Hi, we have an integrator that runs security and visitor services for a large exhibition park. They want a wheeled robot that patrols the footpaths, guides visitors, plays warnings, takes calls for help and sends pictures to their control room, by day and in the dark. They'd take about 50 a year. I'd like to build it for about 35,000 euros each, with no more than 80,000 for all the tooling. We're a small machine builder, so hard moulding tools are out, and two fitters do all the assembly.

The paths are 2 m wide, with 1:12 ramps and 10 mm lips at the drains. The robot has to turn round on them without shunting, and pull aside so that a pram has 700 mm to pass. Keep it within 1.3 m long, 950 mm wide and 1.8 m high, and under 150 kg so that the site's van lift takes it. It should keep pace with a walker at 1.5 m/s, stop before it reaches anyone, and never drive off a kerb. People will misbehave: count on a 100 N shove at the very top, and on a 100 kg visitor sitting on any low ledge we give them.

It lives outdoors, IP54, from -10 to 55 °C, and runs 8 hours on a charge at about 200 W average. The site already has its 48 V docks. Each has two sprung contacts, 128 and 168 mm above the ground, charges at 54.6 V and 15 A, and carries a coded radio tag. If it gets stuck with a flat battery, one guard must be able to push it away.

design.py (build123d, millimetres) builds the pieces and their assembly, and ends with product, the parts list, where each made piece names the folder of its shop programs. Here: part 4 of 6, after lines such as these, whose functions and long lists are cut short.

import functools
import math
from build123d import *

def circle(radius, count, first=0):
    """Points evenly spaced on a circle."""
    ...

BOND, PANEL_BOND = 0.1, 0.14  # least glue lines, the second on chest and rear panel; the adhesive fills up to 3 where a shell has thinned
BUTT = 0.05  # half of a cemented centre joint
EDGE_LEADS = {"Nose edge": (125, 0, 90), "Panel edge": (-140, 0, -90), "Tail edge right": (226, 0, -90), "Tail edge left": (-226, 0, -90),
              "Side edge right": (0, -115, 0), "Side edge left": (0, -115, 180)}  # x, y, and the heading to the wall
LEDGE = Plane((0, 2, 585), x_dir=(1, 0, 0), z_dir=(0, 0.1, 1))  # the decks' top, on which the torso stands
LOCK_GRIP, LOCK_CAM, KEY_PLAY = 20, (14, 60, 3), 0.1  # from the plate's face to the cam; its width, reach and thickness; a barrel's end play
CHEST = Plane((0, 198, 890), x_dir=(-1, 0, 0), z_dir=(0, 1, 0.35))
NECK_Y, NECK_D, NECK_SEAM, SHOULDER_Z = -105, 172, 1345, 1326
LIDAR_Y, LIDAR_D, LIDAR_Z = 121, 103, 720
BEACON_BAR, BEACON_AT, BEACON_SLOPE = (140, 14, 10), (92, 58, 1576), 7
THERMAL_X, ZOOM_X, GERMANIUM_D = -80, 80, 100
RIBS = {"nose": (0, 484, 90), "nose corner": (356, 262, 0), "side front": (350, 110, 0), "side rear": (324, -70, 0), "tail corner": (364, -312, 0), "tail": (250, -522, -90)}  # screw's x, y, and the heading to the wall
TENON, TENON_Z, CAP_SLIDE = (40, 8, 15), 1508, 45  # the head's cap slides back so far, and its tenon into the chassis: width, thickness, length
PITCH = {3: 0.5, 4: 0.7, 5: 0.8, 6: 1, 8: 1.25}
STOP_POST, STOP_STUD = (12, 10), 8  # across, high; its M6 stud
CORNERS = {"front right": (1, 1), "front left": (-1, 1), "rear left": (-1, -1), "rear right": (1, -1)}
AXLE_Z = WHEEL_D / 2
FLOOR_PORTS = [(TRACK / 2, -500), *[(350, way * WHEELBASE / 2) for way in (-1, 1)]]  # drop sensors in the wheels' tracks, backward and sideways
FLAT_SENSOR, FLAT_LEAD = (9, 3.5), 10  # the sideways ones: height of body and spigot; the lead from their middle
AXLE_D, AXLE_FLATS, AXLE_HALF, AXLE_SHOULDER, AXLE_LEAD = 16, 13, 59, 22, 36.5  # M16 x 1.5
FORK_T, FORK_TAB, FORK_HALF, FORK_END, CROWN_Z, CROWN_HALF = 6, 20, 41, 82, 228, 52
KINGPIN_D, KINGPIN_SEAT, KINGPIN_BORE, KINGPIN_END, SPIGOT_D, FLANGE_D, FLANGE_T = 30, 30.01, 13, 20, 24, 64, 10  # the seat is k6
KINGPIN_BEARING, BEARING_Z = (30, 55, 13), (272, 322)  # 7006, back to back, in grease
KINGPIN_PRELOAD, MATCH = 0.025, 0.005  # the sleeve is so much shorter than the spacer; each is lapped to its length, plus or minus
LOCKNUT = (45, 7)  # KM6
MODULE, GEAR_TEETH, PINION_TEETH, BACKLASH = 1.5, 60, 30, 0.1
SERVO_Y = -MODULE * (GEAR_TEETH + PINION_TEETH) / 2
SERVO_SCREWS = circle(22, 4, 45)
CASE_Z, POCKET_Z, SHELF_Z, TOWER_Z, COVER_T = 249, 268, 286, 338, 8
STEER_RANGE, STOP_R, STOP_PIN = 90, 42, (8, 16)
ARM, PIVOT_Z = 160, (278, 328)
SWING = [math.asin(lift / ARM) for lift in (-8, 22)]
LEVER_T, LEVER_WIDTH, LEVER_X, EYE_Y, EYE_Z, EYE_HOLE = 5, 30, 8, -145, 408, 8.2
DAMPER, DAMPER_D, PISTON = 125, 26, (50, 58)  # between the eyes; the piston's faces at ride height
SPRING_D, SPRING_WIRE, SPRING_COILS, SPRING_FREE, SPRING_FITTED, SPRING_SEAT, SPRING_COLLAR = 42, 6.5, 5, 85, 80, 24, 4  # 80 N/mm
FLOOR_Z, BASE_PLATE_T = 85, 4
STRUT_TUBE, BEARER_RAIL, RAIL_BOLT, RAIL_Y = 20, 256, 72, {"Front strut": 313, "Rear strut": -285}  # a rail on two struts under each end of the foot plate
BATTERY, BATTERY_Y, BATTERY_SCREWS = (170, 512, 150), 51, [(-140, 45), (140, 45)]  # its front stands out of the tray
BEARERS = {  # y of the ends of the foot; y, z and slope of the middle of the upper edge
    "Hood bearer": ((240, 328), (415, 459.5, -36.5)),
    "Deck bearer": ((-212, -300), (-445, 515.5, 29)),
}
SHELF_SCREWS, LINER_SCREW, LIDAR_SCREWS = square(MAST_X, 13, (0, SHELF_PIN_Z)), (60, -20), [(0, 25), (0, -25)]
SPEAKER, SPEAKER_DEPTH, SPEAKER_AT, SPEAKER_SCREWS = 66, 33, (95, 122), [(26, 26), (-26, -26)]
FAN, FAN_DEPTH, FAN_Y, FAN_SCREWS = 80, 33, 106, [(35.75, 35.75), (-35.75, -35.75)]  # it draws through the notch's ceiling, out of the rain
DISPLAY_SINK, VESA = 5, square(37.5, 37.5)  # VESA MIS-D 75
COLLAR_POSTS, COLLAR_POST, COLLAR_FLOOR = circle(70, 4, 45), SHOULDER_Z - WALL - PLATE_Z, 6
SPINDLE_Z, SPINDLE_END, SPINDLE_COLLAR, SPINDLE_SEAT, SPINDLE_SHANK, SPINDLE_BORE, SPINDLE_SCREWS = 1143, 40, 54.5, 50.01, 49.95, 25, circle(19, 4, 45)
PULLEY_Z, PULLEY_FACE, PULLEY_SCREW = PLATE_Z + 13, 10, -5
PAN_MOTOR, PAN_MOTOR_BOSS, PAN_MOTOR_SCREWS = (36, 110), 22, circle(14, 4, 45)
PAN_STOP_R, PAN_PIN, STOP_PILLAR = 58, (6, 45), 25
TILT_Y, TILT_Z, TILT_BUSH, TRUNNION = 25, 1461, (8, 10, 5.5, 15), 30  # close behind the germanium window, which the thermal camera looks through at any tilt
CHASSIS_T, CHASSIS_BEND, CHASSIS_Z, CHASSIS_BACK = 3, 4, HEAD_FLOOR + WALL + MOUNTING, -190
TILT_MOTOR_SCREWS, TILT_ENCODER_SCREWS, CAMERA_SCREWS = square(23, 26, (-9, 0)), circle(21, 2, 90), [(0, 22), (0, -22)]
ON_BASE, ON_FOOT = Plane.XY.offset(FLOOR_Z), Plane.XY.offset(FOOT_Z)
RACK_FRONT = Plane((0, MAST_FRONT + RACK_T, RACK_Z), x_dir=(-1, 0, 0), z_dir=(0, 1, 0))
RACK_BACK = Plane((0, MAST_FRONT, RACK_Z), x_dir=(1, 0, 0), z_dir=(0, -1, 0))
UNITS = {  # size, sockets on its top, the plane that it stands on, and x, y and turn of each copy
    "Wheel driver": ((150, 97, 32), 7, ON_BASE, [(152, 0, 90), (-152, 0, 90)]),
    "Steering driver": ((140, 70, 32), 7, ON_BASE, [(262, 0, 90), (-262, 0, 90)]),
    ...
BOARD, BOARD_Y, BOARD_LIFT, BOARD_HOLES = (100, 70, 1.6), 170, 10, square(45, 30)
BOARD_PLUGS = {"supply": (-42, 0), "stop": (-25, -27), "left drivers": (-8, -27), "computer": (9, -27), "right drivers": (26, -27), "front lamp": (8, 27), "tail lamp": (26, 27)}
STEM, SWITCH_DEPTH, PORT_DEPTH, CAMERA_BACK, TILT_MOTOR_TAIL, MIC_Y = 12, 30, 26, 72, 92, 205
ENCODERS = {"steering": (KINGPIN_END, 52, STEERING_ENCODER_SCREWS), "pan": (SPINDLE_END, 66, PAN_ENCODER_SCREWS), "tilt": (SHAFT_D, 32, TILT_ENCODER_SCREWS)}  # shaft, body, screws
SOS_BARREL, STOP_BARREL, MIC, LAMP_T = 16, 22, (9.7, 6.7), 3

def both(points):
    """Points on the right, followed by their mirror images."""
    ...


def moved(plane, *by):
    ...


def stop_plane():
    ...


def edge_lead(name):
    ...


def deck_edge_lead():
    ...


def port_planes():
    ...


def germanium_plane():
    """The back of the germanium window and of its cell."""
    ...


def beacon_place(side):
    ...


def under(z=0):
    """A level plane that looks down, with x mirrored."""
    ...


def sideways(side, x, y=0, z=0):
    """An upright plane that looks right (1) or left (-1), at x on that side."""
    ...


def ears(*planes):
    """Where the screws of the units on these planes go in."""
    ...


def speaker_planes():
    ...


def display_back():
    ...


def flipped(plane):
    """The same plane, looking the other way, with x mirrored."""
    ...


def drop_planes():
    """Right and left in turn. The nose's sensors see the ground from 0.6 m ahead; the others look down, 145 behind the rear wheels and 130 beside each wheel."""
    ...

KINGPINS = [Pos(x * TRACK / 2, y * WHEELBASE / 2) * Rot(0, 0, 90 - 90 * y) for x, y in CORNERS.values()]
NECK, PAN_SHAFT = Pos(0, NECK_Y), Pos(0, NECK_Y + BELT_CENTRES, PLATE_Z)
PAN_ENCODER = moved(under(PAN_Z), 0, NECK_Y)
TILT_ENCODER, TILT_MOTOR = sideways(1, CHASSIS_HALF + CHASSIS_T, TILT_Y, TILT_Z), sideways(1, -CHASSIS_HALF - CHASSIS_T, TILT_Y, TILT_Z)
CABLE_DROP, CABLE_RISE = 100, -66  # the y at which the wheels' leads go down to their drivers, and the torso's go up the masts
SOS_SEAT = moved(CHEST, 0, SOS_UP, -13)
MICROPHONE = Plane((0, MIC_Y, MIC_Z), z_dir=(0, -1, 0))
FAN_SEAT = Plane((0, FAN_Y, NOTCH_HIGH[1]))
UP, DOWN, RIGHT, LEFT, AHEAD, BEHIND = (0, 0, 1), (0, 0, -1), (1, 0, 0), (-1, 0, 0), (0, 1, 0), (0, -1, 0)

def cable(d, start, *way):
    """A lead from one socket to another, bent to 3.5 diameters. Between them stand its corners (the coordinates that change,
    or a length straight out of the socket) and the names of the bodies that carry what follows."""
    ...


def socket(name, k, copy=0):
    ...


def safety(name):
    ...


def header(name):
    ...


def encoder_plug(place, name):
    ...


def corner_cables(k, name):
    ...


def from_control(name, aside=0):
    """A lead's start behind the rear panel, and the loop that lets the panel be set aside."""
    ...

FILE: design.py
def stop_cables():
    """What the safety relay reads and switches, and the brakes' feed through both brake relays."""
    return [
        cable(5, flipped(stop_plane()).offset(SWITCH_DEPTH), 50, dict(x=-66, y=-330, z=492), dict(y=-200), dict(x=-30, y=-110), safety("stop button")),
        cable(4, safety("radio"), dict(z=416), dict(x=100, y=50), socket("Radio stop", 0)),
        cable(4, socket("Dock sensor", 0), dict(z=400), dict(x=-130, y=-400), dict(y=-200, z=504), dict(y=20), safety("dock")),
        *[cable(4, safety(f"contactor {k + 1}"), dict(z=490), socket("Contactor", 1, k)) for k in (0, 1)],
        cable(4, safety("precharge"), dict(z=500), dict(x=32, y=20), dict(y=-10, z=470), socket("Precharge relay", 1)),
        cable(4, safety("board"), dict(z=424), header("stop")),
        *[lead for side, (hand, sign) in enumerate(SIDES) for lead in (
            cable(5, safety(f"{hand} wheels"), dict(z=446), socket("Wheel driver", 4, side)),
            cable(5, safety(f"{hand} steering"), dict(z=456), socket("Steering driver", 4, side)))],
        *[cable(4, safety(f"brake relay {k + 1}"), dict(z=449 + 8 * k), dict(x=-149, y=120 - 8 * k), dict(z=230 - 20 * k), socket("Brake relay", 3, k)) for k in (0, 1)],
        cable(4, socket("Fuse box 24 V", 3), dict(z=308), socket("Brake relay", 0)),
        cable(4, socket("Brake relay", 1), dict(z=142), socket("Brake relay", 0, 1)),
        cable(4, socket("Brake relay", 1, 1), dict(z=300), dict(x=-90, y=146), dict(x=100, y=-43), socket("Wheel driver", 1)),
        cable(4, socket("Brake relay", 2, 1), dict(z=145), dict(x=-214, y=90), dict(y=-43), socket("Wheel driver", 1, 1)),
        cable(3, *from_control("brake release", -4), dict(z=306), dict(x=92, y=-400), dict(y=116), socket("Buffer battery", 1)),
    ]


def guard_cables():
    """Edges, radars, drop sensors and the rear panel's controls meet in a sensor box on each side."""
    def to_box(k, side, x, z, y):
        """Up, across, and over the splash walls: between struts and arms, or outside the arms."""
        box = socket("Sensor box", k, side)
        return dict(z=z), dict(x=math.copysign(x, box.origin.X), y=y), dict(y=box.origin.Y), box

    drops, edges = [flipped(plane).offset(PORT_DEPTH) for plane in drop_planes()[:4]], {name: flipped(edge_lead(name).offset(BOND)) for name in EDGE_LEADS}
    drops += [moved(ON_BASE, *p, FLAT_SENSOR[1] - BASE_PLATE_T - BUTT) for x, y in FLOOR_PORTS[1:] for p in both([(x - FLAT_LEAD, y)])]
    return [
        *[lead for side, (hand, sign) in enumerate(SIDES) for lead in (
            cable(3, drops[side], 25, dict(x=socket("Sensor box", 0, side).origin.X + sign * 2, z=268), socket("Sensor box", 0, side)),
            cable(3, drops[2 + side], dict(z=268), dict(x=socket("Sensor box", 1, side).origin.X, y=-440), socket("Sensor box", 1, side)),
            cable(7, socket("Sensor box", 2, side), dict(z=230), dict(x=sign * 141, y=-60), dict(z=436), dict(x=sign * 96, y=-30), safety(f"{hand} box")),
            cable(3, edges[f"Tail edge {hand}"], 18, *to_box(3, side, 140, 276, -460)),
            *[cable(3, drops[4 + 2 * k + side], *to_box(7 + k, side, 320, 284 - 8 * k, y)) for k, y in enumerate((-260, 260))],
            cable(4, socket("Guard radar", 0, side), dict(z=220), dict(y=-60), socket("Sensor box", 9, side)),
            cable(3, edges[f"Side edge {hand}"], 25, dict(z=240), socket("Sensor box", 10, side)))],
        cable(3, edges["Nose edge"], 20, *to_box(4, 0, 132, 284, 400)),
        cable(3, flipped(deck_edge_lead().offset(BOND)), 40, *to_box(11, 0, 301, 268, -460)),
        cable(4, socket("Guard radar", 0, 2), *to_box(5, 0, 128, 292, 400)),
        cable(4, socket("Guard radar", 0, 3), *to_box(6, 0, 128, 300, -440)),
        cable(3, edges["Panel edge"], 14, *to_box(4, 1, 134, 283, -525)),
        cable(3, *from_control("reset"), *to_box(5, 1, 128, 288, -420)),
        cable(3, *from_control("brake release", 4), *to_box(6, 1, 128, 298, -400)),
    ]


def torso_cables():
    def climb(x):
        return dict(x=x, y=CABLE_RISE), dict(z=825), dict(y=40)

    ports = [flipped(plane).offset(PORT_DEPTH - BUTT) for plane in port_planes()]
    return [
        cable(5, socket("Fuse box 12 V", 0), dict(z=516), dict(x=-57), *climb(-57), socket("Computer", 9)),
        cable(5, socket("Fuse box 24 V", 1), dict(z=220), dict(x=150, y=124), dict(z=530), dict(x=-67, y=-20), *climb(-67), socket("Head driver", 8)),
        cable(4, safety("head"), dict(z=540), *climb(-42), socket("Head driver", 7)),
        cable(4, safety("computer"), dict(z=512), *climb(47), socket("Computer", 3)),
        cable(4, header("computer"), dict(z=522), *climb(57), socket("Computer", 2)),
        cable(5, moved(under(LIDAR_Z), 0, LIDAR_Y), dict(z=596), *climb(38), socket("Computer", 4)),
        cable(5, flipped(moved(display_back(), -70, -40)), 30, socket("Computer", 5)),
        *[cable(3, plane.offset(SPEAKER_DEPTH), dict(z=930), socket("Computer", 12 * k)) for k, plane in enumerate(speaker_planes())],
        cable(3, MICROPHONE.offset(MIC[1]), dict(y=153), dict(z=885), dict(y=110, z=900), socket("Computer", 6)),
        cable(3, moved(FAN_SEAT, -30, 0, FAN_DEPTH), dict(z=890), dict(x=-60, y=60), socket("Computer", 11)),
        cable(3, flipped(SOS_SEAT).offset(SWITCH_DEPTH), 22, dict(x=125, y=40), dict(z=1000), socket("Computer", 1)),
        cable(5, socket("Router", 0), dict(y=-112), dict(x=-16, z=825), dict(y=40), socket("Computer", 7)),
        cable(5, socket("Video computer", 1), dict(y=-125), dict(x=-32, z=825), dict(y=40), socket("Computer", 8)),
        cable(4, socket("Computer", 10), dict(y=34), socket("Head driver", 6)),
        *[cable(4, ports[k], 30, dict(z=1170), dict(x=side * 130, y=-140, z=1100), socket("Video computer", 5 - 5 * k)) for k, side in enumerate((1, -1))],
        cable(4, ports[2], 28, dict(z=1170), dict(y=-155, z=1100), socket("Video computer", 4)),
        cable(4, Plane(PAN_SHAFT * Pos(0, PAN_MOTOR[0] / 2 - 1, 10 - PAN_MOTOR[1]) * Rot(-90, 0, 0)), dict(y=22), socket("Head driver", 3)),
        cable(3, encoder_plug(PAN_ENCODER.location, "pan"), dict(z=1108), dict(x=61, y=-100), dict(y=12), socket("Head driver", 0)),
    ]


def head_cables():
    def down_the_neck(k, z):
        x, y = circle(7, 6)[k]
        return "head", dict(x=x, y=NECK_Y + y, z=z), dict(z=CHASSIS_Z), "frame", dict(z=SPINDLE_Z)

    def to_driver(k):
        return dict(z=1098), dict(x=socket("Head driver", k).origin.X, y=12), socket("Head driver", k)

    cameras = [("cradle", Plane((x, TILT_Y - CAMERA_BACK, TILT_Z), z_dir=BEHIND)) for x in (ZOOM_X, THERMAL_X)]
    beacons = [("head", Plane(beacon_place(side) * sideways(side, BEACON_BAR[0] / 2).location)) for side in (1, -1)]
    return [
        *[cable(4, cameras[k], 30, "head", dict(x=side * 70, y=-165, z=1480), *down_the_neck(5 - k, 1445), dict(z=1115), dict(y=-140, z=1080), socket("Video computer", 3 - k)) for k, side in enumerate((1, -1))],
        cable(4, ("head", Plane(TILT_MOTOR.location * sideways(-1, TILT_MOTOR_TAIL, 0, -17).location)), 30, *down_the_neck(3, 1425), *to_driver(5)),
        cable(3, ("head", encoder_plug(TILT_ENCODER.location, "tilt")), 18, dict(y=-125), *down_the_neck(0, 1425), *to_driver(1)),
        *[cable(3, beacons[k], 40, dict(z=1500), dict(y=-85), *down_the_neck(1 + k, 1405), *to_driver(2 + 2 * k)) for k in (0, 1)],
    ]


# ---------------------------------------------------------------- pieces
ASA, RESIN, PC, POLYAMIDE = "ASA", "resin", "PC", "PA6"
SHEET, BAR, PROFILE_ALLOY, STEEL, C45 = "aluminium 5052-H32", "aluminium 6061-T6", "aluminium 6063-T6", "mild steel S235", "steel C45"
WHITE, SILVER, GREY, PINK, DARK, BLACK = "#f4f5f7 paint", "#cfd1d6 paint", "#8d9097 paint", "#e6235f paint", "#3d424a paint", "black plastic"
HANDS = ("right", "left")
SIDES = list(zip(HANDS, (1, -1)))
LOCKED = {  # medium-strength compound
    "Pivot screw", "Fork screw", "Axle nut", "Servo screw", "Cover screw", "Cap screw", "Stop post", "Base bolt", "Foot bolt", "Mast screw", "Bridge screw",
    "Slot screw", "Battery screw", "Tray screw", "Floor unit screw", "Board screw", "Terminal screw", "Lidar screw", "Liner screw", "Display screw",
    "Post screw", "Pillar screw", "Pan housing screw", "Pan motor screw", "Tension screw", "Set screw", "Head screw", "Hub screw", "Camera screw", "Tilt motor screw",
    "Encoder screw", "Mudguard screw", "Bearer screw", "Rail bolt",
}
PATCHED = {  # at plastics that the compound would crack
    "Unit screw", "Skirt screw", "Panel screw", "Contact screw", "Deck screw", "Boss screw", "Chin screw", "Collar screw", "Board cover screw", "Face screw", "Chest stud", "Retainer screw",
}
RIB_NAMES = [f"{name.capitalize()} rib" + f" {HANDS[x < 0]}" * bool(x) for x, name in both([(rib[0], name) for name, rib in RIBS.items()])]


def handed(*names):
    return [f"{name} {hand}" for name in names for hand in HANDS]


def made(material, finish, *names):
    return {name: {"folder": name.lower().replace(" ", "_"), "material": material, "finish": finish} for name in names}


def titled(name):
    return name + ", thread lock" * (name in LOCKED) + ", nylon patch" * (name in PATCHED)


def standard(size, *names, finish="stainless steel"):
    return {titled(name): {"bought": size, "finish": finish} for name in names}


def sold(text, material, finish, grams, threads=()):
    return {"bought": text, "material": material, "finish": finish, "grams": grams, **({"threads": threads} if threads else {})}


def thread(d, pitch, start, end, male=False, points=((0, 0),), plane=Plane.XY):
    return [{"male": male, "d": d, "pitch": pitch, "from": plane.from_local_coords((*p, start)), "to": plane.from_local_coords((*p, end))} for p in points]


def tapped(d, points, depth, plane=Plane.XY):
    return thread(d, PITCH[d], 0, depth, False, points, plane)


HUB_MOTOR = "hub servo motor 8 inch, 48 V 200 W, 6 N m, 190 rpm, IP65, with encoder, spring brake 10 N m with a 24 V 0.5 A coil, solid tyre and a round plug of 12 mm"
STEERING_SERVO = "planetary servo gear motor 56 mm, 48 V 100 W, 100:1, 10 N m, 30 rpm, with encoder and keyed shaft, IP65"
PAN_GEAR_MOTOR = "planetary gear motor 36 mm, 24 V, 60 rpm, 3 N m, encoder, suppressed"
TILT_GEAR_MOTOR = "worm gear motor 24 V 10 rpm, 3.5 N m, 58 x 40 with flange, shaft 8 mm, self-locking, suppressed"
MAIN_SWITCH = "rotary DC circuit breaker 60 V 63 A, two-pole, surface mount, IP65"

COIL_OVER = "oil damper for a coil-over, 125 between the eyes, with rubber bump stop, and dry-running bushes on steel sleeves in both eyes"
SOS_SWITCH, STOP_SWITCH = "panel push button 16 mm, momentary, raised, 3 A, IP65", "emergency stop button 22 mm, 30 mm low head, latching, 2 NC, IP65"
KINGPIN_RACE, PAN_RACE = "angular contact ball bearing 7006, 30 x 55 x 13, 14.5 kN, flush ground for pairing", "sealed ball bearing 6810-2RS, 50 x 65 x 7, 6.1 kN"
KEY_SWITCH, PANEL_LOCK = "key switch 16 mm, off and on, two-pole, 1 A, IP65", "quarter-turn cam lock 16 mm, grip 20, cam 60, keyed alike with the key switch"
PIECES = {
    **made(ASA, WHITE, "Hood", "Rear deck", "Torso foot", "Chin plate"),
    **made(POLYAMIDE, WHITE, "Torso shell"),
    **made(ASA, SILVER, "Nose skirt", "Tail skirt", *handed("Side panel"), "Head cap"),
    **made(ASA, GREY, "Notch floor", "Chest panel", "Shoulder top"),
    **made(ASA, PINK, *handed("Side trim", "Torso trim"), "Head tub"),
    **made(ASA, DARK, "Rear panel"),
    **made(ASA, "light grey plastic", *RIB_NAMES, *handed("Foot boss", "Waist boss", "Shoulder boss", "Front catch", "Rear catch"), "Chest hanger", "Cap boss", "Board cover"),
    **made(ASA, BLACK, "Contact block", "Panel stop", "Chin block", "Lamp divider", "Lamp mask", "Lens hood"),
    **made(RESIN, "black paint", *handed("Lamp bar")),
    **made(ASA, "black paint", "Window cell"),
    **made(RESIN, GREY, "Neck collar", "Head neck", *handed("Face frame"), "SOS holder"),
    **made(RESIN, PINK, *handed("Arch")),
    **made(RESIN, DARK, "Door pull", "Service plate"),
    **made(RESIN, "#d21f1f paint", "SOS cap"),
    **made(RESIN, "clear", *handed("Beacon lens")),
    **made(PC, "#2f7dff plastic", "Front lens"),
    **made(PC, "#c81e32 plastic", "Tail lens"),
    **made(PC, "#0b0c14 plastic", "Head window"),
    **made("copper", "nickel", "Charging contact"),
    **made(STEEL, "black paint", "Sill", "Spine", "Post", "Side rail", "Cross rail", *RAIL_Y, "Bearer rail", "Pivot bar", "Catch pin", "Damper lug", "Splash wall", "Battery bay", "Fork crown", "Fork leg"),
    **made(STEEL, "zinc steel", "Arm cheek", "Arm tube", "Damper lever", "Battery tray", "Pan motor plate"),
    **made(C45, "zinc steel", "Kingpin"),
    **made(C45, "blackened steel", "Steering gear", "Steering pinion"),
    **made("spring steel", "red paint", "Spring"),
    **made(BAR, "anodised aluminium", "Steering housing", "Gear cover", "Kingpin spacer", "Kingpin sleeve", "Bearing cap", "Foot plate", "Computer rack", "Pan housing", "Pan spacer", "Pan sleeve", "Pan spindle", "Cradle hub"),
    **made(PROFILE_ALLOY, "anodised aluminium", "Mast"),
    **made(SHEET, "anodised aluminium", "Waist bridge", *BEARERS, "Mudguard", "Lidar shelf", "Shoulder plate", "Head chassis", "Camera cradle", "Window retainer"),
    **made(SHEET, DARK, "Base plate"),
    **made(SHEET, GREY, "Notch liner"),
    **made("FR4", "green", "Controller board"),
    "Hub motor stator": sold(HUB_MOTOR, "steel and copper", "steel", 1700, [t for s in (1, -1) for t in thread(AXLE_D, 1.5, s * FORK_HALF, s * AXLE_HALF, True)]),
    "Hub motor rotor": sold(HUB_MOTOR, "aluminium", "#26282c paint", 1100),
    "Tyre": sold(HUB_MOTOR, "rubber EPDM", "black rubber", 750),
    "Steering servo": sold(STEERING_SERVO, "steel", "black paint", 1250, tapped(5, SERVO_SCREWS, 10)),
    "Steering servo shaft": sold(STEERING_SERVO, "steel", "steel", 50),
    "Pan motor": sold(PAN_GEAR_MOTOR, "steel", "zinc steel", 405, tapped(3, PAN_MOTOR_SCREWS, -7)),
    "Pan motor shaft": sold(PAN_GEAR_MOTOR, "steel", "steel", 15),
    "Tilt motor": sold(TILT_GEAR_MOTOR, "zinc", "zinc steel", 350),
    "Tilt motor shaft": sold(TILT_GEAR_MOTOR, "steel", "steel", 12),
    **{f"{name.capitalize()} encoder{part}": sold(f"absolute magnetic ring encoder, bore {shaft}, 14 bit, 5 V, potted, IP67", "aluminium", finish, round(share * body))
       for name, (shaft, body, screws) in ENCODERS.items() for part, finish, share in (("", "black paint", 1.2), (" ring", "steel", 0.4))},
    "Kingpin bearing inner ring": sold(KINGPIN_RACE, "bearing steel", "ground steel", 60),
    "Kingpin bearing outer ring": sold(KINGPIN_RACE, "bearing steel", "ground steel", 56),
    "Pan bearing inner ring": sold(PAN_RACE, "bearing steel", "ground steel", 27),
    "Pan bearing outer ring": sold(PAN_RACE, "bearing steel", "ground steel", 24),
    "Kingpin seal": sold("rotary shaft seal 35 x 52 x 7, type A, nbr", "rubber", "black rubber", 18),
    "Kingpin key": sold("parallel key 8 x 7 x 18, DIN 6885 A", "steel C45", "steel", 7),
    "Kingpin locknut": sold("self-locking slotted locknut KM6, M30 x 1.5", "steel", "blackened steel", 43, thread(KINGPIN_D, 1.5, 0, LOCKNUT[1])),
    "Buffer": sold("rubber stop buffer 10 x 10, stud M4 x 6", "rubber EPDM", "black rubber", 2, thread(4, PITCH[4], 0, -6, True)),
    titled("Stop post"): sold("stop pin 12 x 10, urethane on a hardened core of 8, stud M6 x 8", "steel C45", "black rubber", 7, thread(6, PITCH[6], 0, -STOP_STUD, True)),
    "Stop pillar": sold("hexagon standoff M6 x 25, female-female, 13 across flats, steel", "mild steel", "zinc steel", 24, thread(6, PITCH[6], 0, STOP_PILLAR)),
    "Steering stop pin": sold("slotted spring pin ISO 8752 8 x 16, heavy duty, stainless", "stainless spring steel 301", "stainless steel", 3.7),
    "Pan stop pin": sold("slotted spring pin ISO 8752 6 x 45, heavy duty", "spring steel", "oiled spring steel", 6),
    "Washer M5": sold("large washer ISO7093 M5, 15 x 1, zinc steel", "mild steel", "zinc steel", 1.2),
    "Grommet": {**sold("push-in rubber grommet for a 25 mm hole, 25 x 19, 8 mm panel", "rubber", "black rubber", 4.4), "flexible": True},
    "Cable clip": sold("self-adhesive flat cable clip, 52 long inside, nylon", "PA6", BLACK, 3.4),
    "Board grommet": {**sold("split rubber grommet for a 13 mm hole, 13 x 4, 2 mm panel", "rubber", "black rubber", 0.9), "flexible": True},
    "Lead clip": {**sold("push-in cable clip for a 6 mm lead and a 6 mm hole, nylon", "PA6", BLACK, 0.6), "flexible": True},
    "Bearer trim": sold("self-adhesive edge trim for 3 mm sheet, with a solid EPDM cushion 8 x 8, 60 Shore A, 200 long", "rubber EPDM", "black rubber", 25),
    "Glazing tape": sold("double-sided acrylic foam glazing tape 10 x 2", "foam", "black rubber", 17),
    "Mounting tape": sold("double-sided acrylic foam sheet 1.1, cut to shape", "foam", "black rubber", 35),
    "Notch seal": sold("bead of MS polymer sealant 6 x 3, grey", "rubber", "#8d9097 plastic", 12),
    "Shelf pin": sold("slotted spring pin ISO 8752 5 x 26, heavy duty, stainless", "stainless spring steel 301", "stainless steel", 2.5),
    "Collar seal": sold("self-adhesive closed-cell EPDM foam ring 150 x 168 x 4", "foam", "black rubber", 2.7),
    "Window seal": sold("self-adhesive closed-cell EPDM foam ring 92 x 100 x 3", "foam", "black rubber", 0.6),
    "Cable lug": sold("ring terminal 2.5 mm2, M3, right-angled", "copper", "tin", 1),
    **{name: sold(f"self-adhesive closed-cell EPDM foam tape {size}", "foam", "black rubber", grams) for name, size, grams in (
        *[(name, "6 x 2.2", 0.4) for name in handed("Deck seal")], ("Waist seal", "6 x 2.2", 4), ("Torso seal", "3 x 2", 2.5), ("Chest seal", "6 x 2.2", 1),
        ("Display seal", "10 x 1.5", 2), ("Lidar seal", "10 x 2.2", 1), ("Face seal", "6 x 2.2", 1),
        ("Board seal", "4 x 2.2", 0.5), *[(f"{name} {hand}", size, grams) for name, size, grams in (("Side seal", "6 x 2.2", 1.6), ("Foot seal", "3 x 2.2", 0.1)) for hand in HANDS])},
    **{name: sold("self-adhesive closed-cell EPDM foam tape 8 x 6, grey", "foam", "#8d9097 plastic", 2.5) for name in handed("Liner seal")},
    "Head seal": sold("self-adhesive closed-cell EPDM foam angle 11 x 4.6, with a leg of 5, light grey", "foam", "#cfd1d6 plastic", 13),
    **{name: sold("self-adhesive safety edge 16 x 5, EPDM, IP67, cut to length, with 8.2 kohm end resistor and lead", "rubber EPDM", "#4a4e55 plastic", grams) for name, grams in zip([*EDGE_LEADS, "Deck edge"], (90, 30, 30, 30, 32, 32, 60))},
    "Pivot bush": sold("dry-running polymer bush with collar, bore 10, outside 12, 9 long", "filled pa6 with solid lubricant", "dark grey plastic", 0.7),
    "Tilt bush": sold("dry-running polymer bush with collar, bore 8, outside 10, 5.5 long", "filled pa6 with solid lubricant", "dark grey plastic", 0.4),
    titled("Pivot screw"): sold("shoulder screw 10 x 16, M8, ISO 7379, 12.9, zinc flake", "alloy steel 12.9", "zinc flake steel", 24, thread(8, PITCH[8], -2.8, -13, True)),
    "Damper body": sold(COIL_OVER, "aluminium", "black paint", 110, thread(DAMPER_D, 1.5, 15, 45, True)),
    "Damper rod": sold(COIL_OVER, "steel", "chrome", 110),
    "Spring collar": sold("spring preload lock nut M26 x 1.5", "aluminium", "anodised aluminium", 14, thread(DAMPER_D, 1.5, -SPRING_COLLAR, 0)),
    "Shaft circlip": {**sold("shaft circlip DIN 471 50 x 2, groove 47 x 2.15", "spring steel", "blackened spring steel", 9.8), "flexible": True},
    "Support washer": sold("hardened support washer 50 x 54.5 x 1", "spring steel", "steel", 3),
    "Motor pulley": sold("timing pulley HTD 3M, 20 teeth, 9 mm belt, bore 8", "aluminium", "aluminium", 11, thread(4, PITCH[4], -9, -4, False, [(0, PULLEY_SCREW)], Plane.XZ)),
    "Spindle pulley": sold("timing pulley HTD 3M, 80 teeth, 9 mm belt, bore 50, cross hole 6", "aluminium", "aluminium", 127),
    "Pan belt": sold("timing belt HTD 3M, 3 mm pitch, 9 wide, endless, 300 long, 100 teeth", "rubber CR", "black rubber", 7),
    "Battery": sold("lithium battery pack 48 V 50 Ah in an aluminium case, IP65, with protection board, thermistor, 80 A fuse and an enable input", "aluminium", "#23407a paint", 15600, [t for s in (1, -1) for t in tapped(5, BATTERY_SCREWS, -10, sideways(s, BATTERY[0] / 2))]),
    "Wheel driver": sold("two-channel hub servo driver 48 V, 15 A a channel, CAN, two-channel safe torque off, encoder outputs on a 24 V logic supply, brake outputs on a feed of their own that hold at half voltage, potted, IP65", "aluminium", "black paint", 560),
    "Steering driver": sold("two-channel servo driver 48 V, 6 A a channel, CAN, two-channel safe torque off, encoder outputs on a 24 V logic supply, potted, IP65", "aluminium", "black paint", 400),
    "Main switch": sold(MAIN_SWITCH, "PA6-GF30", "grey plastic", 240),
    "Main switch knob": sold(MAIN_SWITCH, "PA6", "red plastic", 12),
    "Fuse holder": sold("sealed fuse holder 58 V, IP67, with fuses of 50 A, 10 A and 10 A", "PA6-GF30", BLACK, 80),
    "Charging diode": sold("ideal diode module 60 V 20 A, potted, with its fuse", "aluminium", "black paint", 70),
    "Contactor": sold("sealed DC contactor 48 V 80 A, IP67, with mirror contact, coil 24 V with suppressor", "PA6-GF30", "grey plastic", 280),
    "Precharge relay": sold("precharge module 60 V, a relay with a 22 ohm resistor, coil 24 V with suppressor, potted", "aluminium", "black paint", 80),
    "Brake relay": sold("sealed relay with force-guided contacts, 24 V 6 A, IP67, with feedback contact and varistor, coil 24 V with suppressor", "PA6-GF30", BLACK, 60),
    "Brake chopper": sold("shunt regulator 57 V with a 3.3 ohm braking resistor, 1 kW for a second, potted, IP65", "aluminium", "black paint", 280),
    "Buffer battery": sold("DC UPS module 24 V 10 A with a 2.5 Ah LiFePO4 battery, charger, protection board, thermistor and an enable input, IP65", "aluminium", "#23407a paint", 850),
    "Fuse box 24 V": sold("sealed blade fuse holder 32 V, IP67, with fuses of 7.5 A, 3 A and 3 A", "PA6-GF30", BLACK, 60),
    "Fuse box 12 V": sold("sealed blade fuse holder 32 V, IP67, with fuses of 10 A and 2 A", "PA6-GF30", BLACK, 55),
    "Dock sensor": sold("RFID reader for a coded tag, range 0.5 m, two switching outputs, 24 V 1 W, IP67", "PA6-GF30", BLACK, 70),
    "Radio stop": sold("wireless emergency stop receiver, two-channel, 24 V 1 W, IP65, aerial built in", "PA6", "yellow plastic", 70),
    "Sensor box": sold("passive sensor distribution box, eleven M8 ports and a trunk, IP67", "PA6-GF30", BLACK, 160),
    "Guard radar": sold("safety radar sensor 60 GHz, 150 x 40 degrees, 4 m, four fields, each reported over IO-Link Safety, 24 V 2 W, IP67", "PA6-GF30", BLACK, 70),
    "Drop sensor": sold("time-of-flight depth sensor, 8 x 8 zones over 45 degrees, 28 mm barrel, switching output, 24 V 0.5 W, IP67", "aluminium", "#101114 paint", 35),
    "Side drop sensor": sold("time-of-flight depth sensor, 8 x 8 zones over 45 degrees, flat housing 36 x 9, switching output, 24 V 0.5 W, potted, IP67", "aluminium", "#101114 paint", 22),
    "Terminal block": sold("two-pole distribution terminal block 80 A in a sealed box, IP65, each branch fused", "PA6", "grey plastic", 240),
    "Safety relay": sold("programmable two-channel safety controller for vehicles, 24 V 5 W, IP65, with encoder inputs for safe speed and direction, field switching, muting, monitored reset, relay feedback, edge inputs and Ethernet", "PA6", "yellow plastic", 450),
    "Converter 24 V": sold("isolated DC converter 48 V to 24 V 10 A, potted, IP65", "aluminium", "aluminium", 400),
    "Converter 12 V": sold("isolated DC converter 48 V to 12 V 15 A, potted, IP65", "aluminium", "aluminium", 380),
    "Computer": sold("fanless industrial computer 12 V 25 W, with CAN and audio amplifier", "aluminium", "dark grey paint", 1700),
    "Head driver": sold("two-axis motor driver 24 V, 3 A a channel, CAN, with safe torque off and two lamp outputs", "aluminium", "black paint", 180),
    "Video computer": sold("embedded video computer 12 V 15 W, six camera inputs", "aluminium", "dark grey paint", 620),
    "Router": sold("4G and Wi-Fi router 12 V 4 W, aerials built in", "ABS", "white plastic", 220),
    "Lidar": sold("16-line lidar scanner, 103 x 80, 12 V 8 W, IP67", "aluminium", "#14284f paint", 830, tapped(5, LIDAR_SCREWS, 10)),
    "Display": sold("sunlight-readable touch display 10.1 inch, 12 V 8 W, VESA 75, IP65", "aluminium", "#3b4f8f plastic", 750, tapped(4, VESA, 8)),
    "Chest glass": sold("toughened glass 3 mm, black, curved and cut to size", "glass", "#08090c plastic", 540),
    "Port camera": sold("fisheye camera 1080p, 28 mm barrel, 5 V 1 W, IP67", "aluminium", "#101114 paint", 45),
    "Zoom camera": sold("zoom block camera 1080p 30x with four illuminators, 12 V 6 W", "aluminium", "black paint", 420, tapped(4, CAMERA_SCREWS, 8)),
    "Thermal camera": sold("thermal camera 640 x 480, 5 V 2 W", "aluminium", "black paint", 260, tapped(4, CAMERA_SCREWS, 8)),
    "Germanium window": sold("germanium window 100 x 3, hard coated", "germanium", "#14151c plastic", 125),
    "Loudspeaker": sold("full-range loudspeaker 66 x 66 x 33, 8 ohm, 5 W, waterproof cone", "steel", "black paint", 150),
    "Fan": sold("filter fan 80 x 80 x 33, 12 V 3 W, IP55, 35 m3/h through its mat", "PBT-GF30", BLACK, 110),
    "Microphone": sold("waterproof electret microphone 9.7 x 6.7 with lead", "aluminium", "aluminium", 1),
    "Front lamp": sold("LED strip in a PVC sheath, blue, 12 V 4 W", "PVC", "white plastic", 45),
    "Tail lamp": sold("LED strip in a PVC sheath, red, 12 V 4 W", "PVC", "white plastic", 50),
    "Red beacon": sold("LED flasher bar, red, 24 V 2 W", "PC", "#ff2038 plastic", 25),
    "Blue beacon": sold("LED flasher bar, blue, 24 V 2 W", "PC", "#1c4bff plastic", 25),
    "SOS switch": sold(SOS_SWITCH, "stainless steel 304", "stainless steel", 14, thread(SOS_BARREL, 1, 0, -15, True)),
    "SOS plunger": sold(SOS_SWITCH, "stainless steel 304", "stainless steel", 3),
    "SOS nut": sold("hex lock nut M16x1, 19 across flats, 2.5 high", "nickel brass", "nickel", 2.4, thread(SOS_BARREL, 1, 0, 2.5)),
    "Service button": sold(SOS_SWITCH, "stainless steel 304", "stainless steel", 14, thread(SOS_BARREL, 1, 0, -15, True)),
    "Service plunger": sold(SOS_SWITCH, "stainless steel 304", "stainless steel", 3),
    "Key switch": sold(KEY_SWITCH, "stainless steel 304", "stainless steel", 18, thread(SOS_BARREL, 1, 0, -15, True)),
    "Key switch barrel": sold(KEY_SWITCH, "stainless steel 304", "stainless steel", 7),
    "Panel lock": sold(PANEL_LOCK, "stainless steel 304", "stainless steel", 16, thread(SOS_BARREL, 1, 0, -LOCK_GRIP, True)),
    "Lock barrel": sold(PANEL_LOCK, "stainless steel 304", "stainless steel", 17),
    "Lock cam": sold(PANEL_LOCK, "stainless steel 304", "stainless steel", 21),
    "Service nut": sold("hex lock nut M16x1, 19 across flats, 2.5 high", "nickel brass", "nickel", 2.4, thread(SOS_BARREL, 1, 0, 2.5)),
    "Stop button": sold(STOP_SWITCH, "stainless steel 304", "stainless steel", 40, thread(STOP_BARREL, 1, 0, -15, True)),
    "Stop button head": sold(STOP_SWITCH, "stainless steel 304", "stainless steel", 15),
    "Stop button nut": sold("hex lock nut M22x1, 26 across flats, 2.5 high", "nickel brass", "nickel", 4.4, thread(STOP_BARREL, 1, 0, 2.5)),
    "Rivet nut": sold("blind rivet nut M8, flat head, sheet 0.5-3, steel", "zinc steel", "zinc steel", 6.7, thread(8, PITCH[8], -8.5, -16.5)),
    "Slot nut": sold("slide-in T-slot nut M5 for slot 8", "mild steel", "zinc steel", 3.5, thread(5, PITCH[5], 1.6, -4.2)),
    "Collar post": sold("hexagon standoff M5 x 100, female-female, 8 across flats, aluminium", "aluminium", "aluminium", 12, thread(5, PITCH[5], 0, COLLAR_POST)),
    "Board post": sold("hexagon standoff M3 x 10, male-female, 5.5 across flats, stainless", "stainless steel 304", "stainless steel", 2, thread(3, PITCH[3], 0, -6, True) + thread(3, PITCH[3], BOARD_LIFT, BOARD_LIFT - 7)),
    **standard("ISO4762 M8x40", "Damper bolt", "Rail bolt"),
    **standard("ISO4762 M8x30", "Foot bolt"),
    **standard("ISO4762 M8x25", "Base bolt", "Mast screw"),
    **standard("ISO4762 M6x16", "Fork screw", "Pillar screw"),
    **standard("ISO4762 M5x25", "Cap screw"),
    **standard("ISO4762 M5x20", "Servo screw"),
    **standard("ISO4762 M5x16", "Cover screw", "Pan housing screw"),
    **standard("ISO4762 M5x10", "Chest stud", "Panel screw"),
    **standard("ISO4762 M3x12", "Contact screw"),
    **standard("ISO4762 M3x8", "Pan motor screw"),
    **standard("ISO4762 M3x6", "Board screw", "Retainer screw"),
    **standard("ISO4762 M3x5", "Terminal screw"),
    **standard("ISO7380 M5x20", "Boss screw", "Collar screw"),
    **standard("ISO7380 M5x12", "Skirt screw", "Bearer screw", "Slot screw", "Lidar screw", "Post screw", "Tension screw", "Head screw"),
    **standard("ISO7380 M5x10", "Deck screw", "Bridge screw", "Liner screw", "Chin screw", "Battery screw", "Tray screw"),
    **standard("ISO7380 M4x12", "Face screw", "Speaker screw", "Fan screw", "Display screw", "Floor unit screw", "Board cover screw"),
    **standard("ISO7380 M4x8", "Unit screw", "Encoder screw", "Tilt motor screw", "Hub screw", "Camera screw", "Mudguard screw"),
    **standard("ISO4026 M4x6", "Set screw"),
    **standard("ISO4035 M16x1.5", "Axle nut"),
    **standard("ISO7040 M8", "Damper nut"),
    **standard("ISO10511 M4", "Speaker nut", "Fan nut"),
    **standard("CLINCH M5", "Clinch nut M5"),
    **standard("CLINCH M4", "Clinch nut M4"),
    **standard("STANDOFF M4x25", "Buffer post"),
    **standard("INSERT M5x8", "Insert", finish="brass"),
    **standard("INSERT M3x4", "Small insert", finish="brass"),
    **standard("ISO7089 M8", "Washer M8"),
    **standard("ISO2338 8x30", "Trunnion"),
}


# ---------------------------------------------------------------- bodies, joins and joints
def some(name, count=1, first=0):
    """The names of so many copies of a piece, after its first ones."""
    return [f"{titled(name)}-{first + n + 1}" for n in range(count)]


def joined(how, host, *guests):
    """Joins to one copy; a bare name stands for a piece's first copy."""
    return [[guest, *listed(host), how] for guest in listed(*guests)]


def listed(*names):
    return [copy for name in names for copy in (name if isinstance(name, list) else [name] if name[0] == "@" else some(name))]


def put(way, travel, *names):
    return {"put": listed(*names), "from": way, "travel": travel}


def laid(*names):
    """Tape is stuck on along its edge; the endless belt is slipped over its pulleys while the motor is slid in."""
    return {"put": listed(*names), "in_place": "wound"}


def group(name, first, *steps):
    return {"group": name, "steps": [{"put": listed(*first) if isinstance(first, tuple) else listed(first)}, *steps]}


def hinge(name, on, moves, place, axis, **more):
    return {"name": name, "type": "hinge", "on": on, "moves": moves, "at": place, "axis": axis, **more}


def slide(*words, **more):
    return {**hinge(*words, **more), "type": "slide"}


def corner(k, name):
    """All that the product says of one wheel with its steering and suspension."""
    def own(piece, count=1):
        return some(piece, count, k * count)

    def point(y, z):
        return (KINGPINS[k] * Pos(0, y, z)).position

    sign = CORNERS[name][1]
    right, left, out = (sign, 0, 0), (-sign, 0, 0), (0, sign, 0)
    lower, upper, housing, fork, wheel, pinion, damper, piston = (f"{name} {part}" for part in ("lower arm", "upper arm", "housing", "fork", "wheel", "pinion", "damper", "damper rod"))
    cheeks, tubes, levers, bushes, screws = own("Arm cheek", 4), own("Arm tube", 2), own("Damper lever", 2), own("Pivot bush", 8), own("Pivot screw", 8)
    inner, outer, bolts, nuts = own("Kingpin bearing inner ring", 2), own("Kingpin bearing outer ring", 2), own("Damper bolt", 2), own("Damper nut", 2)
    arms = [[tubes[n], *cheeks[2 * n:2 * n + 2], *bushes[2 * n::4], *bushes[2 * n + 1::4]] for n in (0, 1)]
    legs, steering, suspension = own("Fork leg", 2), f"{name} steering", f"{name} suspension"
    return {
        "bodies": {
            lower: arms[0],
            upper: arms[1] + levers + bolts[1:] + nuts[1:],
            housing: listed(*map(own, ("Steering housing", "Gear cover", "Kingpin seal", "Kingpin spacer", "Bearing cap", "Steering servo", "Steering encoder")),
                            own("Servo screw", 4), own("Cover screw", 4), own("Cap screw", 4), own("Encoder screw", 2), own("Stop post", 2), outer, screws[4:]),
            fork: listed(*map(own, ("Fork crown", "Kingpin", "Steering gear", "Kingpin key", "Kingpin locknut", "Steering encoder ring", "Steering stop pin", "Hub motor stator", "Kingpin sleeve", "Mudguard")),
                         legs, own("Fork screw", 4), own("Mudguard screw", 4), own("Lead clip", 2), own("Axle nut", 2), inner),
            wheel: own("Hub motor rotor") + own("Tyre"),
            pinion: own("Steering pinion") + own("Steering servo shaft"),
            damper: own("Damper body") + own("Spring collar", 2),
            piston: own("Damper rod"),
        },
        "joins": [
            *[join for n in range(4) for join in joined("weld", [tubes[n // 2]], [cheeks[n]]) + joined("press", [cheeks[n]], bushes[n::4])],  # MIG fillets
            *joined("weld", tubes[1:], levers),
            *joined("press", own("Gear cover"), own("Kingpin seal")),
            *joined("weld", own("Fork crown"), legs),
            *joined("press", own("Fork crown"), own("Steering stop pin")),
            *joined("snap", legs[:1], own("Lead clip", 2)),
            *joined("glue", own("Steering servo shaft"), own("Steering pinion")),  # retaining compound; the key drives
            *joined("glue", own("Kingpin"), own("Steering encoder ring")),
        ],
        "joints": [
            hinge(suspension, "frame", upper, point(-ARM, PIVOT_Z[1]), right, range=[round(math.degrees(turn), 2) for turn in SWING]),
            hinge(f"{name} lower pivot", "frame", lower, point(-ARM, PIVOT_Z[0]), right),
            hinge(f"{name} outer pivot", upper, housing, point(0, PIVOT_Z[1]), right),
            hinge(f"{name} damper eye", "frame", damper, point(EYE_Y - DAMPER, EYE_Z), right),
            slide(f"{name} damper stroke", damper, piston, point(EYE_Y, EYE_Z), out),
            hinge(steering, housing, fork, point(0, BEARING_Z[0]), UP, range=[-STEER_RANGE, STEER_RANGE]),
            hinge(pinion, housing, pinion, point(SERVO_Y, SHELF_Z), UP),
            hinge(wheel, fork, wheel, point(0, AXLE_Z), LEFT),
        ],
        "loops": [
            {"between": [lower, housing], "at": point(0, PIVOT_Z[0]), "axis": right},
            {"between": [piston, upper], "at": point(EYE_Y, EYE_Z), "axis": right},
        ],
        "couples": [{"follows": pinion, "drive": steering, "ratio": -GEAR_TEETH / PINION_TEETH, "between": own("Steering pinion") + own("Steering gear")}],
        "springs": [{"copy": own("Spring")[0], "from": [damper, point(EYE_Y - DAMPER + SPRING_SEAT, EYE_Z)], "to": [piston, point(EYE_Y - DAMPER + SPRING_SEAT + SPRING_FITTED, EYE_Z)]}],
        "drives": [
            {"joint": steering, "by": own("Steering servo") + own("Steering servo shaft"), "rated": 15, "peak": 30, "speed": 90},
            {"joint": wheel, "by": own("Hub motor stator") + own("Hub motor rotor"), "rated": 6, "peak": 15, "speed": 1140, "brake": True},
        ],
        "cables": corner_cables(k, name),
        "order": [
            *[step for n, arm in enumerate((lower, upper)) for step in (
                group(arm, [tubes[n]], *[put(way, 80, [lever]) for way, lever in zip((right, left), levers * n)], put(right, 20, [cheeks[2 * n]]), put(left, 20, [cheeks[2 * n + 1]]),
                      put(left, 20, bushes[2 * n::4]), put(right, 20, bushes[2 * n + 1::4])),
                put(out, 60, f"@{arm}"), put(right, 40, [screws[2 * n]]), put(left, 40, [screws[2 * n + 1]]))],
            group(f"{name} cover", own("Gear cover"), put(UP, 20, own("Kingpin seal")), put(DOWN, 20, own("Stop post", 2))),
            group(f"{name} kingpin", own("Kingpin"), put(UP, 150, f"@{name} cover"), put(right, 20, own("Kingpin key")), put(UP, 130, own("Steering gear"))),
            group(fork, own("Fork crown"), put(DOWN, 20, legs), put(UP, 20, own("Steering stop pin"))),
            group(housing, own("Steering housing"),
                  put(UP, 100, own("Steering servo"), own("Steering servo shaft")), put(DOWN, 60, own("Servo screw", 4)), put(DOWN, 30, own("Steering pinion")),
                  put(UP, 80, inner[:1], outer[:1]), put(UP, 70, own("Kingpin spacer"), own("Kingpin sleeve")), put(UP, 30, inner[1:], outer[1:]),
                  put(DOWN, 130, f"@{name} kingpin"), put(DOWN, 30, own("Cover screw", 4)), put(UP, 40, own("Kingpin locknut")), put(UP, 40, own("Bearing cap")),
                  put(UP, 50, own("Cap screw", 4)), put(UP, 30, own("Steering encoder"), own("Steering encoder ring")), put(UP, 50, own("Encoder screw", 2)),
                  put(DOWN, 30, f"@{fork}"), put(DOWN, 30, own("Fork screw", 4)), put(DOWN, 150, own("Mudguard")), put(DOWN, 30, own("Mudguard screw", 4)), put(left, 20, own("Lead clip", 2)),
                  put(DOWN, 130, own("Hub motor stator"), own("Hub motor rotor"), own("Tyre")),
                  put(right, 20, own("Axle nut", 2)[:1]), put(left, 20, own("Axle nut", 2)[1:])),
            put(out, 140, f"@{housing}"), put(right, 40, screws[4::2]), put(left, 40, screws[5::2]),
            group(damper, (own("Damper body"), own("Damper rod")), put((0, -sign, 0), 120, own("Spring")), *[put((0, -sign, 0), 40, [collar]) for collar in own("Spring collar", 2)]),
            put(UP, 60, f"@{damper}"), put(right, 50, bolts), put(left, 20, nuts),
        ],
    }


def matched(profile):
    """The tolerance on the length of a ring that sets a preload."""
    middle, length = (profile[0][0] + profile[1][0]) / 4, max(z for d, z in profile)
    return {"datums": [(middle, 0, 0)], "features": [{"at": (middle, 0, length), "place": MATCH}]}


def cemented():
    """Structural acrylic on shells and bosses, over primer on the torso; polyurethane where they meet metal; retaining compound under encoder rings."""
    ribs = {"Nose skirt": "Nose", "Tail skirt": "Tail"}
    return [
        *[join for skirt, word in ribs.items() for join in joined("glue", skirt, *[n for n in RIB_NAMES if n.startswith(word)])],
        *joined("glue", "Front lens", "Hood", "Front lamp", some("Lamp divider", 2), some("Lamp mask", 2)),
        *joined("glue", "Tail lens", "Rear deck", "Tail lamp", some("Lamp divider", 2, 2), some("Lamp mask", 2, 2), *handed("Lamp bar")),
        *joined("glue", "Nose skirt", some("Drop sensor", 2)),
        *joined("glue", "Base plate", some("Drop sensor", 2, 2), some("Side drop sensor", 4)),
        *joined("glue", "Tail skirt", "Panel stop"),
        *joined("glue", "Rear panel", "Contact block", "Door pull", "Service plate"),
        *joined("glue", "Torso foot", "Notch floor", *handed("Foot boss")),
        *joined("glue", "Torso shell", *handed("Torso trim", "Waist boss", "Shoulder boss"), some("Port camera", 3)),
        *joined("glue", "Chest panel", "Chest hanger", "Chin block"),
        *joined("glue", "Chin block", "Chin plate", "Microphone"),
        *joined("glue", "Shoulder top", "SOS holder"),
        *joined("glue", "SOS plunger", "SOS cap"),
        *joined("glue", "Notch seal", "Notch floor", "Notch liner"),
        *joined("glue", "Head tub", "Head neck"),
        *joined("glue", "Zoom camera", "Lens hood"),
        *joined("glue", "Head cap", "Cap boss", *handed("Arch", "Face frame")),
        *[join for name in ("Arch", "Face frame", "Beacon lens") for join in joined("glue", *handed(name))],
        *joined("glue", "Head window", "Window cell", *handed("Face frame")),
        *joined("glue", "Pan spindle", "Pan encoder ring"),
        *joined("glue", "Trunnion", "Tilt encoder ring"),
        *[join for k, hand in enumerate(HANDS) for join in (
            *joined("glue", f"Side panel {hand}", f"Side front rib {hand}", f"Side rear rib {hand}", f"Front catch {hand}", f"Rear catch {hand}", f"Side trim {hand}"),
            *joined("glue", f"Arch {hand}", f"Face frame {hand}", f"Beacon lens {hand}"),
            *joined("glue", f"Beacon lens {hand}", f"Face frame {hand}", ("Red beacon", "Blue beacon")[k]))],
    ]


def stuck():
    """Tapes, edges and clips on their own adhesive."""
    seals = {
        "Hood": [*handed("Deck seal"), "Waist seal"], "Rear deck": ["Waist seal", "Deck edge"], "Torso shell": ["Torso seal", *handed("Foot seal")], "Notch liner": handed("Liner seal"), "Shoulder top": ["Chest seal", "Collar seal"],
        "Display": ["Display seal"], "Lidar": ["Lidar seal"], "Head tub": ["Head seal"], "Window cell": ["Window seal"], **{frame: ["Face seal"] for frame in handed("Face frame")},
        "Glazing tape": ["Chest panel", "Chest glass"], "Mounting tape": ["Head tub", "Head chassis"], "Foot plate": ["Board seal"],
        "Nose skirt": ["Nose edge"], "Tail skirt": handed("Tail edge"), "Rear panel": ["Panel edge"], **{f"Side panel {hand}": [f"Side edge {hand}", f"Side seal {hand}"] for hand in HANDS},
        **{name: [some("Bearer trim", 2, 2 * k)] for k, name in enumerate(BEARERS)},
    }
    clips = [join for n, host in enumerate(("Side rail-1", "Mast-1", "Side rail-2", "Mast-2")) for join in joined("glue", [host], some("Cable clip", 2, 2 * n))]
    return clips + [join for host, names in seals.items() for join in joined("glue", host, *names)]


def welded():
    """MIG fillets of the frame."""
    sills, rails = some("Sill", 2), some("Side rail", 2)
    return [
        *joined("weld", "Battery bay", sills),
        *[join for k, name in enumerate(RAIL_Y) for end in (sills, some("Bearer rail", 2)) for join in joined("weld", [end[k]], some(name, 2))],
        *[join for k, rail in enumerate(rails) for join in joined("weld", [rail], some("Cross rail", 2), some("Catch pin", 2, 2 * k))],
        *[join for k, (x, y) in enumerate(CORNERS.values()) for join in (
            *joined("weld", [sills[y < 0]], some("Spine", 1, k), some("Post", 1, k), some("Splash wall", 1, k)),
            *joined("weld", some("Post", 1, k), some("Pivot bar", 2, 2 * k), some("Splash wall", 1, k), [rails[x < 0]]),
            *joined("weld", [rails[x < 0]], some("Damper lug", 2, 2 * k)))],
    ]


FLOOR_EARS, FOOT_EARS = len(ears(ON_BASE)), len(ears(ON_FOOT))
PRESSED = {  # what is pressed or melted into each piece, and the side that it comes from
    "Battery bay": [(DOWN, some("Clinch nut M5", 2))],
    "Base plate": [(DOWN, some("Clinch nut M4", FLOOR_EARS))],
    "Waist bridge": [(-LEDGE.z_dir, some("Clinch nut M5", 10, 2))],
    "Lidar shelf": [(DOWN, some("Clinch nut M5", 2, 12))],
    "Shoulder plate": [(DOWN, some("Clinch nut M5", 6, 14))],
    "Head chassis": [(UP, some("Clinch nut M4", 4, FLOOR_EARS)), (RIGHT, some("Clinch nut M4", 4, FLOOR_EARS + 4)), (LEFT, some("Clinch nut M4", 2, FLOOR_EARS + 8) + some("Tilt bush")), (DOWN, some("Buffer post", 2))],
    **{name: [(DOWN, some("Insert", 1, 4 + k))] for k, name in enumerate(RIB_NAMES)},
    "Contact block": [(DOWN, some("Insert", 2))],
    "Chin block": [(DOWN, some("Insert", 2, 2))],
    "Window cell": [(-germanium_plane().z_dir, some("Small insert", 4))],
}


# ---------------------------------------------------------------- order of assembly
def frame_order():
    return [
        {"put": some("Battery bay")}, put(DOWN, 20, some("Sill", 2)), put(DOWN, 40, some("Spine", 4)), put(UP, 40, some("Post", 4)),
        put(UP, 40, some("Front strut", 2), some("Rear strut", 2)), put(UP, 40, some("Bearer rail", 2)), put(UP, 280, some("Splash wall", 4)),
        put(RIGHT, 90, some("Pivot bar", 2), some("Pivot bar", 2, 6)), put(LEFT, 90, some("Pivot bar", 4, 2)),
        put(UP, 40, some("Side rail", 2)), put(UP, 40, some("Cross rail", 2)), put(UP, 20, some("Damper lug", 8), some("Catch pin", 4)),
        put(DOWN, 30, some("Rivet nut", 8), PRESSED["Battery bay"][0][1]), put(UP, 30, some("Rivet nut", 8, 8)), put(UP, 120, some("Cable clip", 2), some("Cable clip", 2, 4)),
        *[group(host, host, *[put(way, 30, guests) for way, guests in sides]) for host, sides in PRESSED.items() if host != "Battery bay"],
    ]


def inside_order():
    def standing(plane):
        return [some(name, len(unit[3])) for name, unit in UNITS.items() if unit[2] == plane]

    inner, outer = some("Pan bearing inner ring", 2), some("Pan bearing outer ring", 2)
    return [
        group("floor", "@Base plate", put(UP, 20, *standing(ON_BASE), "Main switch knob"), put(UP, 70, some("Floor unit screw", FLOOR_EARS)), put(DOWN, 40, some("Drop sensor", 2, 2), some("Side drop sensor", 4))),
        put(DOWN, 150, "@floor"), put(DOWN, 20, some("Washer M8", 8)), put(DOWN, 40, some("Base bolt", 8)),
        group("mast", "Foot plate", put(UP, 20, "Grommet"), put(UP, 20, some("Mast", 2)), put(DOWN, 20, some("Washer M8", 4, 12)), put(DOWN, 40, some("Mast screw", 4)),
              put(UP, 100, *standing(ON_FOOT)), put(UP, 100, some("Unit screw", FOOT_EARS)),
              put(UP, 60, some("Board post", 4)), put(UP, 60, "Controller board"), put(UP, 60, some("Board screw", 4)),
              laid("Board seal"), put(UP, 60, "Board cover"), put(UP, 60, some("Board cover screw", 2), some("Board grommet", len(BOARD_PLUGS))),
              put(UP, 60, *BEARERS), put(UP, 30, some("Bearer screw", 8)), laid(some("Bearer trim", 4))),
        put(UP, 100, "@mast"), put(UP, 100, some("Washer M8", 4, 8), some("Washer M8", 4, 20)), put(UP, 100, some("Foot bolt", 4), some("Rail bolt", 4)),
        put(UP, 900, "@Waist bridge"), put(UP, 30, some("Bridge screw", 4)),
        put(LEFT, 10, some("Cable clip", 2, 2)), put(RIGHT, 10, some("Cable clip", 2, 6)),
        put(UP, 620, some("Slot nut", 8)), put(AHEAD, 30, some("Shelf pin", 2)), put(AHEAD, 30, "@Lidar shelf"), put(AHEAD, 30, some("Slot screw", 4)),
        group("rack", "Computer rack", put(AHEAD, 20, *standing(RACK_FRONT)), put(AHEAD, 80, some("Unit screw", 4, FOOT_EARS)), put(BEHIND, 20, *standing(RACK_BACK)), put(BEHIND, 80, some("Unit screw", 4, FOOT_EARS + 4))),
        put(AHEAD, 80, "@rack"), put(AHEAD, 80, some("Slot screw", 4, 4)), put(UP, 20, "Lidar"), put(DOWN, 20, some("Lidar screw", 2)), laid("Lidar seal"),
        group("pan", "Pan housing", put(UP, 70, inner[:1], outer[:1]), put(UP, 60, "Pan spacer", "Pan sleeve"), put(UP, 20, inner[1:], outer[1:]), put(DOWN, 230, "Pan spindle"),
              put(UP, 170, "Support washer"), put(UP, 170, "Shaft circlip"), put(DOWN, 30, "Pan encoder", "Pan encoder ring"), put(DOWN, 30, some("Encoder screw", 2, 8))),
        group("pan motor", "Pan motor plate", put(DOWN, 30, "Pan motor", "Pan motor shaft"), put(UP, 30, some("Pan motor screw", 4)), put(UP, 30, "Motor pulley"), put(AHEAD, 30, "Set screw")),
        group("shoulder", "@Shoulder plate", put(DOWN, 180, "@pan"), put(UP, 30, some("Pan housing screw", 4)),
              put(CHEST.z_dir, 20, "Display"), put(-CHEST.z_dir, 20, some("Display screw", 4)), laid("Display seal"), put(UP, 20, some("Chest stud", 2)),
              put(UP, 160, "Spindle pulley"), put(UP, 120, "@pan motor"), put(AHEAD, 50, "Pan stop pin"), laid("Pan belt"),
              put(UP, 30, some("Tension screw", 2)), put(UP, 40, "Stop pillar"), put(DOWN, 30, "Pillar screw"), put(UP, 30, some("Stop post", 1, 8)),
              put(UP, 160, some("Collar post", 4)), put(DOWN, 20, some("Post screw", 4))),
        put(UP, 200, "@shoulder"), put(UP, 40, some("Washer M8", 4, 16)), put(UP, 40, some("Mast screw", 4, 4)),
    ]


def shell_order():
    sides, ports = list(zip(HANDS, (RIGHT, LEFT), (LEFT, RIGHT))), port_planes()
    return [
        group("hood", "Hood", put(BEHIND, 250, "Front lens"), put(BEHIND, 250, "Front lamp"), put(AHEAD, 20, some("Lamp divider", 2), some("Lamp mask", 2))),
        group("deck", "Rear deck", put(AHEAD, 280, "Tail lens"), put(AHEAD, 280, "Tail lamp"), put(BEHIND, 20, some("Lamp divider", 2, 2), some("Lamp mask", 2, 2)),
              *[put((out[0], -1, 0), 100, f"Lamp bar {hand}") for hand, out, inward in sides], laid("Deck edge")),
        put((0, 1, 1), 500, "@hood"), laid(*handed("Deck seal")), put((0, -1, 1), 500, "@deck"),
        put(LEDGE.z_dir, 30, some("Washer M5", 6)), put(LEDGE.z_dir, 30, some("Deck screw", 6)), laid("Waist seal"),
        group("foot", "Torso foot", *[put(inward, 60, f"Foot boss {hand}") for hand, out, inward in sides], put(UP, 30, "Notch floor")),
        {"put": ["@foot"], "path": [[0, 0, 160], [0, 400, 0]]}, put(LEDGE.z_dir, 30, some("Washer M5", 2, 6)), put(LEDGE.z_dir, 30, some("Boss screw", 2)),
        group("liner", "Notch liner", put(UP, 20, some("Loudspeaker", 2), "Fan"), put(DOWN, 20, some("Speaker screw", 4), some("Fan screw", 2)), put(UP, 40, some("Speaker nut", 4), some("Fan nut", 2)), laid(*handed("Liner seal"))),
        {"put": ["@liner"], "path": [[0, 42, 135], [0, 400, 0]]}, put(UP, 30, some("Liner screw", 2)), {"put": some("Notch seal"), "in_place": "poured"},
        group("torso", "Torso shell", *[put(inward, 100, f"Waist boss {hand}", f"Shoulder boss {hand}") for hand, out, inward in sides],
              *[put(out, 330, f"Torso trim {hand}") for hand, out, inward in sides], *[put(port.z_dir, 40, some("Port camera", 1, k)) for k, port in enumerate(ports)], laid("Torso seal"), laid(*handed("Foot seal"))),
        put(-LEDGE.y_dir, 600, "@torso"), put(LEDGE.z_dir, 30, some("Washer M5", 2, 8)), put(LEDGE.z_dir, 30, some("Boss screw", 2, 2)),
        put(UP, 30, some("Washer M5", 2, 10)), put(UP, 30, some("Boss screw", 2, 4)),
        group("sos", "SOS holder", put(CHEST.z_dir, 50, "SOS switch", "SOS plunger"), put(-CHEST.z_dir, 40, "SOS nut"), put(CHEST.z_dir, 20, "SOS cap")),
        group("top", "Shoulder top", put(-CHEST.z_dir, 40, "@sos"), laid("Chest seal"), put(UP, 20, "Collar seal")),
        put(UP, 150, "@top"), put(UP, 60, "Neck collar"), put(UP, 60, some("Washer M5", 4, 12)), put(UP, 60, some("Collar screw", 4)),
        # The chest comes off for the computers, the belt and the fan's mat.
        group("chest", "Chest panel", laid("Glazing tape"), put(-CHEST.z_dir, 30, "Chest glass"), put(BEHIND, 40, "Chest hanger"), put(BEHIND, 40, "@Chin block"),
              put(AHEAD, 30, "Chin plate"), put(BEHIND, 50, "Microphone")),
        {"put": ["@chest"], "path": [CHEST.z_dir * 8, [0, 200, 0]]}, put(DOWN, 20, some("Chin screw", 2)),
    ]


def head_order():
    inside = -germanium_plane().z_dir
    return [
        group("tub", "Head tub", put(DOWN, 20, "Head neck"), laid("Mounting tape"), put(UP, 80, "@Head chassis"), put(UP, 20, some("Buffer", 2)), laid("Head seal")),
        put(UP, 50, "@tub"), put(UP, 30, some("Head screw", 4)),
        group("cameras", "Camera cradle", put(RIGHT, 20, "Cradle hub"), put(LEFT, 20, some("Cradle hub", 1, 1)), put(LEFT, 20, some("Hub screw", 2)), put(RIGHT, 20, some("Hub screw", 2, 2)),
              put(UP, 70, "Zoom camera", "Thermal camera"), put(DOWN, 20, some("Camera screw", 4)), put(AHEAD, 20, "Lens hood")),
        put(AHEAD, 160, "@cameras"), {"put": listed("Tilt motor", "Tilt motor shaft"), "path": [[-18, 0, 0], [0, 0, 100]]}, put(LEFT, 20, some("Tilt motor screw", 4)),
        put(RIGHT, 100, "Trunnion"), put(UP, 50, some("Set screw", 2, 1)), put(RIGHT, 30, "Tilt encoder", "Tilt encoder ring"), put(RIGHT, 30, some("Encoder screw", 2, 10)),
        *[group(f"{hand} beacon", f"Beacon lens {hand}", put(UP, 40, lamp)) for hand, lamp in zip(HANDS, ("Red beacon", "Blue beacon"))],
        group("window", "Head window", put(inside, 20, "@Window cell"), put(inside, 20, "Window seal"), put(inside, 20, "Germanium window"), put(inside, 20, "Window retainer"), put(inside, 20, some("Retainer screw", 4))),
        group("face", "Face frame right", put(LEFT, 20, "Face frame left"), put(BEHIND, 60, "@window"), *[put(BEHIND, 110, f"@{hand} beacon") for hand in HANDS], laid("Face seal")),
        group("cap", "Head cap", put(DOWN, 120, "Cap boss"), put(RIGHT, 240, "Arch right"), put(LEFT, 240, "Arch left"), put(AHEAD, 120, "@face")),
        {"put": ["@cap"], "path": [[0, CAP_SLIDE, 0], [0, 0, 200]]}, put(DOWN, 20, some("Face screw", 4)),
    ]
